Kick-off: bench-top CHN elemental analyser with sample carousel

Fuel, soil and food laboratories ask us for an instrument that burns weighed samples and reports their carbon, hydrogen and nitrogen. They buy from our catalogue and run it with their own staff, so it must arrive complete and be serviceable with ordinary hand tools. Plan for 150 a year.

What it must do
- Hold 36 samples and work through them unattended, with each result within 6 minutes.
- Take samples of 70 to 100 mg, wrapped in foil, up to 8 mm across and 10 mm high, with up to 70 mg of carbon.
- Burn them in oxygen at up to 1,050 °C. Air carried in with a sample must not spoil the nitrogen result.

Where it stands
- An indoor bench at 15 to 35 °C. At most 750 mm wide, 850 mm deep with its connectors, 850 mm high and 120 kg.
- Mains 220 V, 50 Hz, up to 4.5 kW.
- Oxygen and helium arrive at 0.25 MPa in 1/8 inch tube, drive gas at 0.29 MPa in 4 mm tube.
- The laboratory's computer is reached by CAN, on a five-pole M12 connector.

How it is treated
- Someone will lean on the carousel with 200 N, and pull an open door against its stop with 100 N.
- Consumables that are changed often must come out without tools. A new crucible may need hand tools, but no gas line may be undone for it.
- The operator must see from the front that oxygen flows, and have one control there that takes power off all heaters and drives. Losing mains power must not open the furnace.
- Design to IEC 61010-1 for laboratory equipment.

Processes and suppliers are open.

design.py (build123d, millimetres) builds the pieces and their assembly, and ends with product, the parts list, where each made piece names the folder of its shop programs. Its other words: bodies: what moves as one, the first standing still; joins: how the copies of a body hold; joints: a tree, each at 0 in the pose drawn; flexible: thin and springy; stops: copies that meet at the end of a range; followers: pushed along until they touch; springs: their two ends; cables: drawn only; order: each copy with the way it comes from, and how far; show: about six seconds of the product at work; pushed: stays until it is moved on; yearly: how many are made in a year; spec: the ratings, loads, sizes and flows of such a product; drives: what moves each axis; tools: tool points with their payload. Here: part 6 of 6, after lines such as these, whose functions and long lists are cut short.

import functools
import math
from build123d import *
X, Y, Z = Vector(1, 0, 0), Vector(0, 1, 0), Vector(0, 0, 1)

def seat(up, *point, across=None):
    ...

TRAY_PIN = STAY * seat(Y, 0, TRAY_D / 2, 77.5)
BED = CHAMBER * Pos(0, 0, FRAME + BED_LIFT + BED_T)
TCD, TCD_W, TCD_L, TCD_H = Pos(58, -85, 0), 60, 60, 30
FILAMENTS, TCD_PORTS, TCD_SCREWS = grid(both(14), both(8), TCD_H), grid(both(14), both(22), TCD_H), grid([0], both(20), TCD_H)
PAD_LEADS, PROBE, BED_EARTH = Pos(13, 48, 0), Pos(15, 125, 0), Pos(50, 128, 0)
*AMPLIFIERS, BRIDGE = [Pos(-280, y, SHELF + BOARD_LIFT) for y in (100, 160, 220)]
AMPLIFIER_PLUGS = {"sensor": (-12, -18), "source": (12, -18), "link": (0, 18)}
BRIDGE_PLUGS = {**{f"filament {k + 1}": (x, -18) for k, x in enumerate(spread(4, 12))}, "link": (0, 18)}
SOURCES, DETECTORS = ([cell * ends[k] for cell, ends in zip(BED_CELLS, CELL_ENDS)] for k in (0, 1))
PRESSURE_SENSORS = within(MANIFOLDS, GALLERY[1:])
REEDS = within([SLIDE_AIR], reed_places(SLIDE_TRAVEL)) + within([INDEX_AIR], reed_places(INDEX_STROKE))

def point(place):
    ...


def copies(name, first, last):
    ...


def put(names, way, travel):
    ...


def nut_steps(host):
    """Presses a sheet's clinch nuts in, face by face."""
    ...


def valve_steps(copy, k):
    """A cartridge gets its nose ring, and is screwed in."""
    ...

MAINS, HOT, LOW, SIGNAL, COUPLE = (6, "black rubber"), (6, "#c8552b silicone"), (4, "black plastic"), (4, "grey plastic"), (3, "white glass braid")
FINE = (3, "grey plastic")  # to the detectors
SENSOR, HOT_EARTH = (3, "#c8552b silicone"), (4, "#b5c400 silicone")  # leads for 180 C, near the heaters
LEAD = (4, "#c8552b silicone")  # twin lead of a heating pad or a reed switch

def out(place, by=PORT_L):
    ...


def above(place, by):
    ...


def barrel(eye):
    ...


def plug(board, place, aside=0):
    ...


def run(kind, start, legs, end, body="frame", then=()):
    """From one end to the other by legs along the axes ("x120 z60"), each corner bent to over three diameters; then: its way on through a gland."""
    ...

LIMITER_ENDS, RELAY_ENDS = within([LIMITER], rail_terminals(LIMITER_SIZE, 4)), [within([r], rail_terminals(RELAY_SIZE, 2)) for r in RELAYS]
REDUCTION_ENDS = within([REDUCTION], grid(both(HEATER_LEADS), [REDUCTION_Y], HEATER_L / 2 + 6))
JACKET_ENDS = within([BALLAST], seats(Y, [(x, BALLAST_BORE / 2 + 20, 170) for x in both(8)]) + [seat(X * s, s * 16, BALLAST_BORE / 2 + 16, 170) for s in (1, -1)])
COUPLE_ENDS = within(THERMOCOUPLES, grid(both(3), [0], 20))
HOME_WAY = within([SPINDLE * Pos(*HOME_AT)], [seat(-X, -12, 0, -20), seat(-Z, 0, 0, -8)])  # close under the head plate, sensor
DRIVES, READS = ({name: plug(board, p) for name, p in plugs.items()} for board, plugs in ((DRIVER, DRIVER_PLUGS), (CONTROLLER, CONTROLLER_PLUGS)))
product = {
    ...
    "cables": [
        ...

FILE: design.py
        run(COUPLE, COUPLE_ENDS[2], "x-70 y-5 z120 x220 y20 z215 y245 z310", LIMITER_ENDS[5]),
        run(COUPLE, COUPLE_ENDS[1], "x315 y-10 x-30 z420 y65 z530 y225 x-305 y325 z520", READS["thermocouple 1"]),
        run(COUPLE, COUPLE_ENDS[3], "x-70 y-10 x-50 z400 y35 z505 x-325 y340 z530 x-305 z520", READS["thermocouple 3"]),
        run(COUPLE, REDUCTION_ENDS[0], "z560 y355 x-305 z520", READS["thermocouple 2"]),
        run(SIGNAL, barrel(BED * PROBE), "z160 y280 x-50 y240 z505 x-220 z535 y385 z520", READS["platinum 1"]),
        run(SIGNAL, JACKET_ENDS[0], "y275 x-20 y230 z505 x-205 z535 y385 z520", READS["platinum 2"]),
        run(SENSOR, READS["home"], "z540 y150 x-35 y60 z400 y-210 z370 x95", HOME_WAY[0], then=HOME_WAY[1:]),
        run(LEAD, REEDS[0] * seat(-X, -6, 0, 9), "y-200 x325 y-60 x140 y-20 x-15 z410 y55 x-100 z535 x-265 y385 x-295 z520", READS["reed 1"]),
        run(LEAD, REEDS[1] * seat(-X, -6, 0, 9), "y-195 x325 y-65 x135 y-20 x5 z405 y40 x-55 z505 x-280 y285 z535 y385 z520", READS["reed 2"]),
        run(LEAD, REEDS[2] * seat(-X, -6, 0, 9), "x120 y-30 z415 x-45 y60 z560 x-265 y385 z520", READS["reed 3"]),
        run(LEAD, REEDS[3] * seat(-X, -6, 0, 9), "x120 z405 y-20 x10 y65 x-205 z535 x-250 y385 z520", READS["reed 4"]),
        run(SIGNAL, out(PRESSURE_SENSORS[0], 25), "x10 y230 z540 x-215 y295 z520", READS["pressure 1"]),
        run(SIGNAL, out(PRESSURE_SENSORS[1], 25), "x-10 y235 x-100 z540 x-200 y295 z520", READS["pressure 2"]),
        run(SIGNAL, above(out(PRESSURE_SENSORS[2], 18), 5.5), "z165 x-85 y275 x-50 y245 z560 x-185 y295 z520", READS["pressure 3"]),
        run(SIGNAL, plug(AMPLIFIERS[0], AMPLIFIER_PLUGS["link"]), "z555 x-230 y295 x-295 z520", READS["amplifier 1"]),
        run(SIGNAL, plug(AMPLIFIERS[1], AMPLIFIER_PLUGS["link"]), "z550 x-230 y295 x-270 z520", READS["amplifier 2"]),
        run(SIGNAL, plug(BRIDGE, BRIDGE_PLUGS["link"]), "z550 x-245 y295 z520", READS["bridge"]),
        run(FINE, above(out(SOURCES[0], 10), 11), "z155 x-185 y45 z545 x-270 y80 z535", plug(AMPLIFIERS[0], AMPLIFIER_PLUGS["source"])),
        run(FINE, above(out(DETECTORS[0], 12), 11), "z170 x-200 y45 z545 y80 x-290 z535", plug(AMPLIFIERS[0], AMPLIFIER_PLUGS["sensor"])),
        run(FINE, above(out(SOURCES[1], 10), 11), "z170 y45 z525 y140 z545 x-270 z535", plug(AMPLIFIERS[1], AMPLIFIER_PLUGS["source"])),
        run(FINE, above(out(DETECTORS[1], 12), 11), "z140 x-190 z170 y45 z530 y140 z550 x-290 z535", plug(AMPLIFIERS[1], AMPLIFIER_PLUGS["sensor"])),
        # Filaments 1 and 2 (reference) and 3 and 4 (measuring) each have a plug; the board joins them as a bridge, like with like opposite
        run(FINE, out(BED * TCD * FILAMENTS[0], 12), "z160 x-165 y45 z510 y70 x-325 y200 z545 x-300 z535", plug(BRIDGE, BRIDGE_PLUGS["filament 1"])),
        run(FINE, out(BED * TCD * FILAMENTS[1], 12), "z150 x-195 y45 z520 y145 z540 x-285 y200 z530", plug(BRIDGE, BRIDGE_PLUGS["filament 2"])),
        run(FINE, out(BED * TCD * FILAMENTS[2], 12), "z165 x-205 y45 z540 y85 x-275 z560 y200 z530", plug(BRIDGE, BRIDGE_PLUGS["filament 3"])),
        run(FINE, out(BED * TCD * FILAMENTS[3], 12), "z155 x-175 y45 z480 y65 z545 y200 x-260 z535", plug(BRIDGE, BRIDGE_PLUGS["filament 4"])),
    ],
    "order": [
        {"put": ["Base-1"]},
        *nut_steps("Base-1"),
        put(copies("Clinch nut M5", 1, 4), -Z, 10),
        put(["Earth stud-1"], -Z, 20),
        put(["Bonding lug-1"], Z, 15),
        put(["Lock nut M4-1"], Z, 15),
        put(copies("Foot", 1, 4), -Z, 50),
        put(copies("Nut M10", 1, 4), Z, 15),
        {"group": "bulkhead", "steps": [
            {"put": ["Bulkhead-1"]},
            *nut_steps("Bulkhead-1"),
            put(["Earth stud-2"], -Y, 20),
            put(["Bonding lug-2"], Y, 15),
            put(["Lock nut M4-2"], Y, 15),
        ]},
        put(["@bulkhead"], Z, 715),
        put(copies("Button screw M4x8", 1, 4), Z, 20),
        {"group": "partition", "steps": [
            {"put": ["Partition-1"]},
            *nut_steps("Partition-1"),
            put(["Clinch nut M5-5"], -X, 10),
        ]},
        put(["@partition"], Y, 425),
        put(copies("Button screw M4x8", 5, 7), Z, 20),
        put(["Button screw M4x8-8", "Button screw M4x8-9"], -Y, 20),
        put(copies("Grommet", 1, 4), -Y, 15),
        put(["Grommet-5", "Grommet-6"], X, 15),
        put(["Fan frame-1", "Fan rotor-1"], Y, 35),
        put(["Finger guard-1"], Y, 10),
        put(copies("Button screw M4x35", 1, 4), -Y, 45),
        put(copies("Lock nut M4", 3, 6), Y, 15),

        {"group": "heater rail", "steps": [
            {"put": ["Mounting rail-1"]},
            put(["Heater relay-1"], Y, 40),
            put(["Heater relay-2"], Y, 40),
            put(["Heater relay-3"], Y, 40),
            put(["Heater relay-4"], Y, 40),
            put(["Heater relay-5"], Y, 40),
            put(["Heater fuses-1"], Y, 70),
            put(["Contactor-1"], Y, 55),
            put(["Terminal block-1"], Y, 70),
        ]},
        put(["@heater rail"], X, 120),
        {"group": "supply rail", "steps": [
            {"put": ["Mounting rail-2"]},
            put(["Power supply-1"], Y, 50),
            put(["Analogue supply-1"], Y, 45),
            put(["Temperature limiter-1"], Y, 55),
            put(["Earth terminals-1"], Y, 60),
        ]},
        put(["@supply rail"], X, 120),
        put(copies("Button screw M4x8", 10, 13), X, 20),
        put(["Earth lug-1"], X, 15),
        put(["Pan screw M5x8-1"], X, 20),
        put(["Heater bracket-1"], -Y, 105),
        put(["Button screw M4x8-14", "Button screw M4x8-15"], -Y, 20),
        put(["Reduction heater-1"], Z, 260),
        put(["Heater bracket-2"], Z, 30),
        put(["Button screw M4x8-16", "Button screw M4x8-17"], -Y, 20),
        {"group": "tube holder 1", "steps": [
            {"put": ["Reduction holder-1"]},
            put(["Lower nipple-1"], Z, 30),
            put(["O-ring 11.5x3-1"], Z, 10),
        ]},
        put(["@tube holder 1"], -Y, 75),
        put(["Button screw M4x8-18", "Button screw M4x8-19"], Y, 20),
        {"put": ["Reduction tube-1"], "path": [list(Z * 12), list(-Y * 80)]},
        {"group": "tube holder 2", "steps": [
            {"put": ["Reduction holder-2"]},
            put(["Upper nipple-1"], -Z, 40),
            put(["O-ring 11.5x3-2"], -Z, 10),
        ]},
        {"put": ["@tube holder 2"], "path": [list(Z * 12), list(-Y * 80)]},
        put(["Button screw M4x8-20", "Button screw M4x8-21"], Y, 20),
        put(["Heater plug-1"], -Y, 50),
        put(["Filter heater-1"], -Y, 40),
        {"group": "tube holder 3", "steps": [
            {"put": ["Reagent holder-1"]},
            put(["Lower nipple-2", "Lower nipple-3"], Z, 30),
            put(["O-ring 11.5x3-3", "O-ring 11.5x3-4"], Z, 10),
            put(["Holder heater-1"], -Z, 10),
        ]},
        put(["Holder spacer-1", "Holder spacer-2"], -Y, 10),
        put(["@tube holder 3"], -Y, 40),
        put(["Button screw M4x12-1", "Button screw M4x12-2"], Y, 20),
        {"group": "reagent tube 1", "steps": [
            {"put": ["Dust filter tube-1"]},
            put(["Dust filter packing-1"], Z, 150),
        ]},
        {"put": ["@reagent tube 1"], "path": [list(Z * 12), list(-Y * 60)]},
        {"group": "reagent tube 2", "steps": [
            {"put": ["Dust filter tube-2"]},
            put(["Dust filter packing-2"], Z, 150),
        ]},
        {"put": ["@reagent tube 2"], "path": [list(Z * 12), list(-Y * 60)]},
        {"group": "tube holder 4", "steps": [
            {"put": ["Reagent holder-2"]},
            put(["Upper nipple-2", "Upper nipple-3"], -Z, 40),
            put(["O-ring 11.5x3-5", "O-ring 11.5x3-6"], -Z, 10),
            put(["Holder heater-2"], Z, 10),
        ]},
        put(["Holder spacer-3", "Holder spacer-4"], -Y, 10),
        {"put": ["@tube holder 4"], "path": [list(Z * 12), list(-Y * 60)]},
        put(["Button screw M4x12-3", "Button screw M4x12-4"], Y, 20),
        {"group": "tube holder 5", "steps": [
            {"put": ["Reagent holder-3"]},
            put(["Lower nipple-4", "Lower nipple-5"], Z, 30),
            put(["O-ring 11.5x3-7", "O-ring 11.5x3-8"], Z, 10),
        ]},
        put(["@tube holder 5"], -Y, 40),
        put(["Button screw M4x8-22", "Button screw M4x8-23"], Y, 20),
        {"group": "reagent tube 3", "steps": [
            {"put": ["Absorber tube-1"]},
            put(["Absorber packing-1"], Z, 150),
        ]},
        {"put": ["@reagent tube 3"], "path": [list(Z * 12), list(-Y * 60)]},
        {"group": "reagent tube 4", "steps": [
            {"put": ["Absorber tube-2"]},
            put(["Absorber packing-2"], Z, 150),
        ]},
        {"put": ["@reagent tube 4"], "path": [list(Z * 12), list(-Y * 60)]},
        {"group": "tube holder 6", "steps": [
            {"put": ["Reagent holder-4"]},
            put(["Upper nipple-4", "Upper nipple-5"], -Z, 40),
            put(["O-ring 11.5x3-9", "O-ring 11.5x3-10"], -Z, 10),
        ]},
        {"put": ["@tube holder 6"], "path": [list(Z * 12), list(-Y * 60)]},
        put(["Button screw M4x8-24", "Button screw M4x8-25"], Y, 20),
        put(copies("Tube fitting", 1, 10), Y, 25),
        put(["Heater guard-1"], -Y, 115),
        put(copies("Button screw M4x8", 26, 29), -Y, 20),
        {"group": "furnace", "steps": [
            {"put": ["Furnace pan-1"]},
            put(["Floor board-1"], Z, 80),
            put(["Tube seat-1"], Z, 70),
            put(["Furnace insulation-1", "Furnace heater-1"], Z, 240),
            put(["Furnace insulation-2", "Furnace heater-2"], Z, 240),
            put(["Roof board-1"], Z, 35),
            {"group": "furnace side 1", "steps": [
                {"put": ["Furnace side-1"]},
                *nut_steps("Furnace side-1"),
            ]},
            put(["@furnace side 1"], X, 45),
            {"group": "furnace side 2", "steps": [
                {"put": ["Furnace side-2"]},
                *nut_steps("Furnace side-2"),
            ]},
            put(["@furnace side 2"], -X, 45),
            put(copies("Button screw M4x8", 43, 46), Z, 20),
            put(["Furnace panel-1"], -Y, 10),
            put(["Furnace panel-2"], Y, 10),
            put(copies("Button screw M4x8", 30, 33), Y, 20),
            put(copies("Pillar M4x10", 1, 4), -Y, 25),
            put(["Furnace panel-3"], -Y, 10),
            put(copies("Button screw M4x8", 34, 37), -Y, 20),
            put(["Furnace top-1"], Z, 20),
            put(copies("Button screw M4x16", 1, 4), Z, 25),
            put(["Bonding lug-3"], Z, 15),
            put(["Button screw M4x8-38"], Z, 20),
            put(["Thermocouple-1"], X, 150),
            put(["Thermocouple-2"], -X, 150),
            put(["Button screw M4x8-39", "Button screw M4x8-40"], X, 20),
            put(["Button screw M4x8-41", "Button screw M4x8-42"], -X, 20),
            put(["Heater terminal-1"], X, 30),
            put(["Pillar M4x25-1", "Pillar M4x25-2"], X, 45),
            {"group": "terminal cover 1", "steps": [
                {"put": ["Terminal cover-1"]},
                put(["Cable gland-1"], -Z, 35),
                put(["Gland nut-1"], Z, 10),
            ]},
            put(["@terminal cover 1"], X, 40),
            put(["Button screw M4x8-47", "Button screw M4x8-48"], X, 20),
            put(["Heater terminal-2"], -X, 30),
            put(["Pillar M4x25-3", "Pillar M4x25-4"], -X, 45),
            {"group": "terminal cover 2", "steps": [
                {"put": ["Terminal cover-2"]},
                put(["Cable gland-2"], -Z, 35),
                put(["Gland nut-2"], Z, 10),
            ]},
            put(["@terminal cover 2"], -X, 40),
            put(["Button screw M4x8-49", "Button screw M4x8-50"], -X, 20),
        ]},
        put(copies("Pillar M4x10", 5, 8), Z, 25),
        put(["@furnace"], Z, 360),
        put(copies("Button screw M4x16", 5, 8), Z, 25),
        put(["Combustion tube-1"], Z, 340),
        put(["Zone divider-1"], Z, 260),
        put(["Crucible support-1", "Crucible support-2"], Z, 25),
        put(["Crucible-1"], Z, 55),
        put(["Hot reagent-1"], Z, 160),
        put(copies("Pillar M6x20", 1, 4), Z, 35),
        put(["Head plate-1"], Z, 25),
        put(copies("Cap screw M6x20", 1, 4), Z, 35),
        put(copies("Dowel", 1, 4), Z, 20),
        put(["O-ring 38x3.5-1"], Z, 20),
        put(["Gland ring-1"], Z, 15),
        put(["O-ring 50x2.5-1"], Z, 10),
        {"group": "lance", "steps": [
            {"put": ["Lance holder-1"]},
            put(["O-ring 16x2-1"], Z, 10),
            put(["O-ring 16x2-2"], -Z, 10),
            put(["Lance-1"], Z, 205),
        ]},
        put(["@lance"], Z, 210),
        {"group": "outlet", "steps": [
            {"put": ["Outlet cap-1"]},
            put(["O-ring 38x3.5-2"], -Z, 10),
        ]},
        put(["@outlet"], Z, 35),
        put(copies("Washer M4", 1, 3), Z, 10),
        put(copies("Cap screw M4x16", 1, 3), Z, 25),
        {"group": "loading head", "steps": [
            {"put": ["Jaw block-1"]},
            put(["Jaw-1"], -Z, 35),
            {"group": "plunger", "steps": [
                {"put": ["Plunger-1"]},
                put(["Jaw stud-1"], -X, 20),
            ]},
            put(["@plunger"], X, 90),
            put(["Jaw spring-1"], X, 30),
            {"group": "solenoid tube", "steps": [
                {"put": ["Solenoid tube-1"]},
                put(["Pole plug-1"], X, 25),
                put(["O-ring 13x1.5-1"], -X, 10),
            ]},
            put(["@solenoid tube"], X, 70),
            put(["Cap screw M3x10-1", "Cap screw M3x10-2"], X, 20),
            {"group": "slide", "steps": [
                {"put": ["Slide-1"]},
                {"group": "seal piston", "steps": [
                    {"put": ["Seal piston-1"]},
                    put(["O-ring 32x2-1"], -Z, 10),
                    put(["O-ring 11x1.5-1"], Z, 10),
                    put(["O-ring 21.5x2-1"], -Z, 10),
                    put(["Seal retainer-1"], -Z, 10),
                    put(["Window-1"], -Z, 10),
                ]},
                put(["@seal piston"], -Z, 30),
                put(["Wave spring-1"], Z, 10),
                put(["Stem circlip-1"], Z, 10),
                put(["Air fitting-1"], Y, 25),
            ]},
            put(["@slide"], -X, 115),
            put(copies("Pillar M4x16", 1, 4), X, 30),
            {"group": "slide drive", "steps": [
                {"put": ["Cylinder mount-1"]},
                put(["Slide cylinder-1", "Slide rod-1"], X, 90),
                put(copies("Cap screw M4x14", 1, 4), -X, 25),
                put(["Nut M6-1"], -X, 10),
            ]},
            put(["@slide drive"], X, 100),
            put(copies("Cap screw M4x16", 4, 7), X, 30),
            put(["Jaw coil-1"], X, 50),
            put(["Shaft circlip-1"], X, 10),
            put(["Tube fitting-11", "Tube fitting-13"], Y, 25),
            put(["Tube fitting-12"], X, 25),
        ]},
        put(["@loading head"], Z, 70),
        put(["Captive screw-1", "Captive screw-2"], Z, 30),
        {"group": "cooler", "steps": [
            {"put": ["Gas cooler-1"]},
            put(["Port plug-1", "Port plug-2"], -Y, 15),
            put(["Port plug-3"], Z, 15),
            put(["Hot fitting-2", "Tube fitting-14"], Y, 25),
        ]},
        put(["@cooler"], -X, 25),
        put(["Cap screw M4x25-1", "Cap screw M4x25-2"], -X, 35),
        put(["Hot fitting-1"], Y, 25),
        put(["Index bracket-1"], Z, 75),
        put(["Cap screw M4x40-1", "Cap screw M4x40-2"], Z, 50),
        put(["Guide rail-1", "Guide block-1"], Z, 15),
        put(copies("Cap screw M3x8", 1, 3), Z, 20),
        put(["Index cylinder-1", "Index rod-1"], Y, 40),
        put(copies("Cap screw M4x14", 5, 8), -Y, 25),
        put(["Nut M6-2"], -Y, 10),
        put(["Pawl carriage-1"], -Y, 55),
        put(copies("Cap screw M3x10", 3, 6), Z, 20),
        put(["Pawl-1"], Z, 15),
        put(["Pivot screw-1"], Z, 25),
        put(["Pawl spring-1"], -X, 20),
        put(["Spring plug-1"], -X, 10),
        put(["Reed switch-1", "Reed switch-2"], -Y, 15),
        put(["Reed switch-3", "Reed switch-4"], X, 15),
        put(["Throttle-1", "Throttle-2"], Y, 40),
        put(["Throttle-3", "Throttle-4"], -X, 40),
        {"group": "spindle", "steps": [
            {"put": ["Bearing housing-1"]},
            put(["Bearing outer ring-1", "Bearing inner ring-1"], Z, 15),
            put(["Bearing spacer-1"], Z, 35),
            put(["Bearing outer ring-2", "Bearing inner ring-2"], Z, 15),
            put(["Bore circlip-1"], Z, 10),
            {"group": "pinned spindle", "steps": [
                {"put": ["Spindle-1"]},
                put(["Spindle pin-1"], Z, 20),
            ]},
            put(["@pinned spindle"], Z, 75),
            put(["Shaft circlip-2"], -Z, 10),
        ]},
        put(["@spindle"], Z, 85),
        put(copies("Cap screw M4x16", 8, 11), Z, 30),
        put(["Home sensor-1"], Z, 80),
        put(["Panel nut M12-1"], Z, 10),
        put(["Detent post-1"], Z, 65),
        put(["Cap screw M4x20-1"], Z, 30),
        put(["Detent spring-1"], Z, 40),
        put(["Detent cone-1"], Z, 35),
        {"group": "index ring", "steps": [
            {"put": ["Index ring-1"]},
            put(copies("Rim pin", 1, 36), Z, 20),
            put(["Centre cap-1"], Z, 25),
            put(copies("Cap screw M4x12", 1, 3), -Z, 25),
            put(copies("Drive pin", 1, 3), Z, 20),
        ]},
        put(["@index ring"], Z, 35),
        put(["Cap screw M5x16-1"], Z, 30),
        put(copies("Ballast spacer", 1, 4), Z, 20),
        {"group": "ballast", "steps": [
            {"put": ["Ballast end-1"]},
            put(["Bonding lug-4"], Z, 15),
            put(["Button screw M4x8-51"], Z, 20),
            put(["Glass cushion-1"], Z, 10),
            put(["O-ring 143x3.5-1"], Z, 10),
            put(["Ballast cylinder-1"], Z, 360),
            put(["Ballast heater-1"], Z, 360),
            {"group": "ballast piston", "steps": [
                {"put": ["Ballast piston-1"]},
                put(["O-ring 143x3.5-2"], -Z, 10),
                put(["O-ring 143x3.5-3"], Z, 10),
            ]},
            put(["@ballast piston"], Z, 50),
            {"group": "ballast top", "steps": [
                {"put": ["Ballast end-2"]},
                put(["Glass cushion-2"], -Z, 10),
                put(["O-ring 143x3.5-4"], -Z, 10),
            ]},
            put(["@ballast top"], Z, 40),
            put(["End heater-1"], -Z, 15),
            put(["End heater-2"], Z, 15),
            put(["Tube fitting-15", "Return relief-1"], Y, 25),
            put(["Bonding lug-5"], Z, 15),
            put(["Button screw M4x8-52"], Z, 20),
        ]},
        put(["@ballast"], Z, 395),
        put(copies("Tie rod", 1, 4), Z, 435),
        put(copies("Lock nut M8", 1, 4), -Z, 15),
        put(copies("Washer M8", 1, 4), Z, 10),
        put(copies("Lock nut M8", 5, 8), Z, 15),
        {"group": "chamber", "steps": [
            {"put": ["Chamber box-1"]},
            put(["Floor foam-1"], Z, 30),
            put(["Grommet-7"], -Y, 15),
            put(["Grommet-8"], X, 15),
            {"put": ["Side foam-1"], "path": [list(X * 5), list(Z * 175)]},
            {"put": ["Entry foam-1"], "path": [list(-X * 5), list(Z * 175)]},
            {"put": ["Front foam-1"], "path": [list(Y * 5), list(Z * 175)]},
            put(["End foam-1"], Z, 155),
            *nut_steps("Chamber box-1"),
        ]},
        put(["@chamber"], Z, 200),
        put(copies("Chamber spacer", 1, 4), Z, 35),
        {"group": "detectors", "steps": [
            {"put": ["Chamber plate-1"]},
            {"group": "water cell", "steps": [
                {"put": ["Infrared cell-1"]},
                put(["O-ring 12x1.5-1"], -Y, 10),
                put(["O-ring 12x1.5-2"], Y, 10),
                put(["Infrared source-1"], -Y, 30),
                put(["Water detector-1"], Y, 30),
                put(["Cap screw M3x10-7", "Cap screw M3x10-8"], -Y, 20),
                put(["Cap screw M3x10-9", "Cap screw M3x10-10"], Y, 20),
            ]},
            put(["@water cell"], Z, 40),
            {"group": "carbon dioxide cell", "steps": [
                {"put": ["Short infrared cell-1"]},
                put(["O-ring 12x1.5-3"], -Y, 10),
                put(["O-ring 12x1.5-4"], Y, 10),
                put(["Infrared source-2"], -Y, 30),
                put(["Carbon dioxide detector-1"], Y, 30),
                put(["Cap screw M3x10-11", "Cap screw M3x10-12"], -Y, 20),
                put(["Cap screw M3x10-13", "Cap screw M3x10-14"], Y, 20),
            ]},
            put(["@carbon dioxide cell"], Z, 40),
            put(copies("Cap screw M4x40", 3, 6), Z, 50),
            {"group": "conductivity cell", "steps": [
                {"put": ["Conductivity block-1"]},
                put(copies("Filament", 1, 4), Z, 35),
                put(["Port plug-4", "Port plug-5"], -Y, 15),
            ]},
            put(["@conductivity cell"], Z, 50),
            put(["Cap screw M4x40-7", "Cap screw M4x40-8"], Z, 50),
            put(["Doser body-1", "Doser rotor-1"], Z, 70),
            put(["Button screw M4x12-5", "Button screw M4x12-6"], Z, 20),
            {"group": "ballast valves", "steps": [
                {"put": ["Manifold-1"]},
                *[step for k in (1, 2, 3) for step in valve_steps(f"Gas valve-{k}", k)],
                put(["Pressure sensor-1"], -Y, 35),
            ]},
            put(["@ballast valves"], Z, 80),
            put(["Cap screw M4x35-1", "Cap screw M4x35-2"], Z, 45),
            put(["Chamber heater-1"], -Z, 25),
            put(["Chamber sensor-1"], Z, 15),
            put(["Bonding lug-6"], Z, 15),
            put(["Button screw M4x8-53", "Button screw M4x8-54"], Z, 20),
            put(copies("Tube fitting", 16, 25) + copies("Loop fitting", 1, 2), Z, 25),
            put(["Air fitting-2", "Air fitting-3"], X, 25),
            put(["Tube fitting-26"], Y, 25),
            put(copies("Tube fitting", 27, 29), -X, 25),
            put(["Flow restrictor-1", "Flow restrictor-2"], Z, 25),
        ]},
        put(["@detectors"], Z, 95),
        put(copies("Cap screw M5x45", 1, 4), Z, 60),
        {"group": "chamber lid", "steps": [
            {"put": ["Chamber lid-1"]},
            put(["Lid foam-1"], -Z, 30),
        ]},
        put(["@chamber lid"], Z, 30),
        put(["Button screw M4x8-55", "Button screw M4x8-56"], -X, 20),
        put(["Button screw M4x8-57", "Button screw M4x8-58"], X, 20),
        {"group": "shelf", "steps": [
            {"put": ["Shelf-1"]},
            *nut_steps("Shelf-1"),
            put(copies("Board standoff", 1, 20), -Z, 20),
            put(copies("Grommet", 9, 12), Z, 15),
            put(["Manifold-2", "Manifold-3"], Z, 35),
            *[step for k, name in enumerate(copies("Gas valve", 4, 7) + copies("Relief valve", 1, 2), 4) for step in valve_steps(name, k)],
            put(["Pressure sensor-2", "Pressure sensor-3"], X, 35),
            put(copies("Cap screw M4x35", 3, 6), Z, 45),
            put(["Tube fitting-30", "Tube fitting-32"], -X, 25),
            put(["Tube fitting-31", "Tube fitting-33", "Tube fitting-34"], -Y, 25),
            put(["Tube fitting-35", "Vent filter-1"], -Y, 25),
            put(["Purge orifice-1"], -Y, 25),
            put(copies("Regulator", 1, 2) + copies("Drive regulator", 1, 2), Z, 85),
            put(["Flow controller-1"], Z, 110),
            put(["Purge valve-1", "Furnace relief-1"], Z, 70),
            put(copies("Button screw M4x8", 59, 72), Z, 20),
            put(["Pilot valves-1"], Z, 65),
            put(["Button screw M4x12-7", "Button screw M4x12-8"], Z, 20),
            put(["Controller board-1"], Z, 10),
            put(["Driver board-1"], Z, 10),
            put(["Amplifier board-1", "Amplifier board-2", "Bridge board-1"], Z, 10),
            put(copies("Pan screw M3x6", 1, 20), Z, 15),
        ]},
        put(["@shelf"], Y, 425),
        put(["Button screw M4x8-73", "Button screw M4x8-74"], -Y, 20),
        put(["Button screw M4x8-75", "Button screw M4x8-76"], X, 20),
        {"group": "flow meter", "steps": [
            {"put": ["Meter bracket-1"]},
            put(["Flow meter-1", "Float-1"], -Y, 50),
            put(["Panel nut M10-1", "Panel nut M10-2"], Y, 10),
        ]},
        put(["@flow meter"], Y, 65),
        put(["Button screw M4x8-77", "Button screw M4x8-78"], -X, 20),
        {"group": "rear panel", "steps": [
            {"put": ["Rear panel-1"]},
            *nut_steps("Rear panel-1"),
            put(copies("Clinch nut M3", 1, 4), -Y, 10),
            put(["Earth stud-3"], Y, 20),
            put(["Bonding lug-7"], -Y, 15),
            put(["Lock nut M4-7"], -Y, 15),
            put(["Fan frame-2", "Fan rotor-2"], -Y, 35),
            put(["Finger guard-2"], -Y, 10),
            put(copies("Button screw M4x35", 5, 8), Y, 45),
            put(copies("Lock nut M4", 8, 11), -Y, 15),
            put(["Fan frame-3", "Fan rotor-3"], -Y, 35),
            put(["Finger guard-3"], -Y, 10),
            put(copies("Button screw M4x35", 9, 12), Y, 45),
            put(copies("Lock nut M4", 12, 15), -Y, 15),
            put(copies("Gas union", 1, 6) + ["Drive gas union-1", "Vent union-1"], Y, 45),
            put(["Data socket-1"], Y, 40),
            put(copies("Panel nut M12", 2, 10), -Y, 10),
            put(["Mains inlet-1"], Y, 50),
            put(copies("Cap screw M3x8", 4, 7), Y, 20),
            put(["Breaker-1"], -Y, 70),
            put(["Pan screw M3x6-21", "Pan screw M3x6-22"], Y, 15),
        ]},
        put(["@rear panel"], Y, 70),
        put(copies("Button screw M4x8", 79, 88), Y, 20),
        put(["Hinge stile-1"], Z, 510),
        put(["Button screw M4x10-1", "Button screw M4x10-2"], Z, 20),
        {"group": "tower", "steps": [
            {"put": ["Tower wall right-1"]},
            put(["Earth stud-4"], X, 20),
            put(["Bonding lug-8"], -X, 15),
            put(["Lock nut M4-16"], -X, 15),
            put(["Tower wall left-1"], -X, 30),
            put(["Hood-1"], Z, 85),
            put(["Button body-1", "Button light-1", "Button cap-1"], (0.0, -0.70711, 0.70711), 50),
            put(["Panel nut M28-1"], (0.0, 0.70711, -0.70711), 10),
        ]},
        put(["@tower"], Z, 595),
        put(["Button screw M4x8-89", "Button screw M4x8-90", "Button screw M4x8-91", "Button screw M4x8-94", "Button screw M4x8-95", "Button screw M4x8-96"], -Y, 20),
        put(["Button screw M4x8-92", "Button screw M4x8-93"], -X, 20),
        {"put": ["Button screw M4x8-97", "Button screw M4x8-98"], "path": [list(Z * 20), list(-X * 30), list(-Y * 240)]},
        {"group": "bay left", "steps": [
            {"put": ["Bay wall left-1"]},
            put(["Clinch nut M5-6"], -Z, 10),
        ]},
        put(["@bay left"], -Y, 245),
        put(["Button screw M4x8-99", "Button screw M4x8-100"], -Y, 20),
        {"put": ["Button screw M4x8-101", "Button screw M4x8-102"], "path": [list(Z * 350), list(X * 20), list(Z * 120)]},
        {"group": "bay right", "steps": [
            {"put": ["Bay wall right-1"]},
            put(["Clinch nut M5-7"], -Z, 10),
        ]},
        put(["@bay right"], X, 45),
        put(["Button screw M4x8-103", "Button screw M4x8-104"], -Y, 20),
        {"put": ["Button screw M4x8-105", "Button screw M4x8-106"], "path": [list(Z * 350), list(-X * 20), list(Z * 120)]},
        {"group": "ledge", "steps": [
            {"put": ["Deck ledge-1"]},
            put(["Clinch nut M5-8", "Clinch nut M5-9"], -Z, 10),
        ]},
        put(["@ledge"], Z, 30),
        {"put": copies("Button screw M4x8", 107, 109), "path": [list(-Y * 50), list(Z * 40)]},
        {"group": "deck", "steps": [
            {"put": ["Deck-1"]},
            put(["Tray stay-1"], Z, 20),
            put(["Pan screw M3x8-1", "Pan screw M3x8-2"], Z, 20),
            put(["Lock nut M3-1", "Lock nut M3-2"], -Z, 10),
        ]},
        put(["@deck"], Z, 30),
        put(copies("Pan screw M5x8", 2, 5), Z, 20),
        put(["Thrust washer-1"], Z, 10),
        {"group": "tray", "steps": [
            {"put": ["Drop tray-1"]},
            put(["Tray pin-1"], point(Pos(Plane(TRAY_PIN).z_dir)), 15),
        ]},
        put(["@tray"], Z, 15),
        put(["Sample disc-1"], Z, 20),
        {"group": "side 1", "steps": [
            {"put": ["Side panel-1"]},
            put(["Earth stud-5"], X, 20),
            put(["Bonding lug-9"], -X, 15),
            put(["Lock nut M4-17"], -X, 15),
        ]},
        put(["@side 1"], X, 20),
        {"group": "side 2", "steps": [
            {"put": ["Side panel-2"]},
            put(["Earth stud-6"], -X, 20),
            put(["Bonding lug-10"], X, 15),
            put(["Lock nut M4-18"], X, 15),
        ]},
        put(["@side 2"], -X, 20),
        put(copies("Button screw M4x8", 110, 118), -X, 20),
        put(copies("Button screw M4x8", 119, 127), X, 20),
        {"group": "top", "steps": [
            {"put": ["Top cover-1"]},
            put(["Earth stud-7"], Z, 20),
            put(["Bonding lug-11"], -Z, 15),
            put(["Lock nut M4-19"], -Z, 15),
        ]},
        put(["@top"], Z, 75),
        put(["Button screw M4x8-128", "Button screw M4x8-129"], -X, 20),
        put(["Button screw M4x8-130", "Button screw M4x8-131"], X, 20),
        {"group": "furnace cover", "steps": [
            {"put": ["Furnace cover-1"]},
            put(copies("Cover post", 1, 4), Y, 55),
            put(copies("Cover magnet", 1, 4), Y, 10),
        ]},
        put(["@furnace cover"], -Y, 60),
        {"group": "door", "steps": [
            {"put": ["Door-1"]},
            {"put": ["Finger cup-1"], "path": [list(-Z * 10), list(Y * 30)]},
            put(["Cover post-5", "Cover post-6"], Y, 55),
            put(["Door magnet-1", "Door magnet-2"], Y, 10),
            put(["Hinge door leaf-1", "Hinge fixed leaf-1"], -X, 20),
            put(["Hinge door leaf-2", "Hinge fixed leaf-2"], -X, 20),
            put(["Hinge door leaf-3", "Hinge fixed leaf-3"], -X, 20),
            put(["Door strip-1"], Y, 25),
            put(copies("Countersunk screw M4x12", 1, 6), (-0.99966, -0.02618, 0.0), 20),
        ]},
        put(["@door"], -Y, 80),
        put(copies("Countersunk screw M4x12", 7, 12), -X, 20),
    ],
}
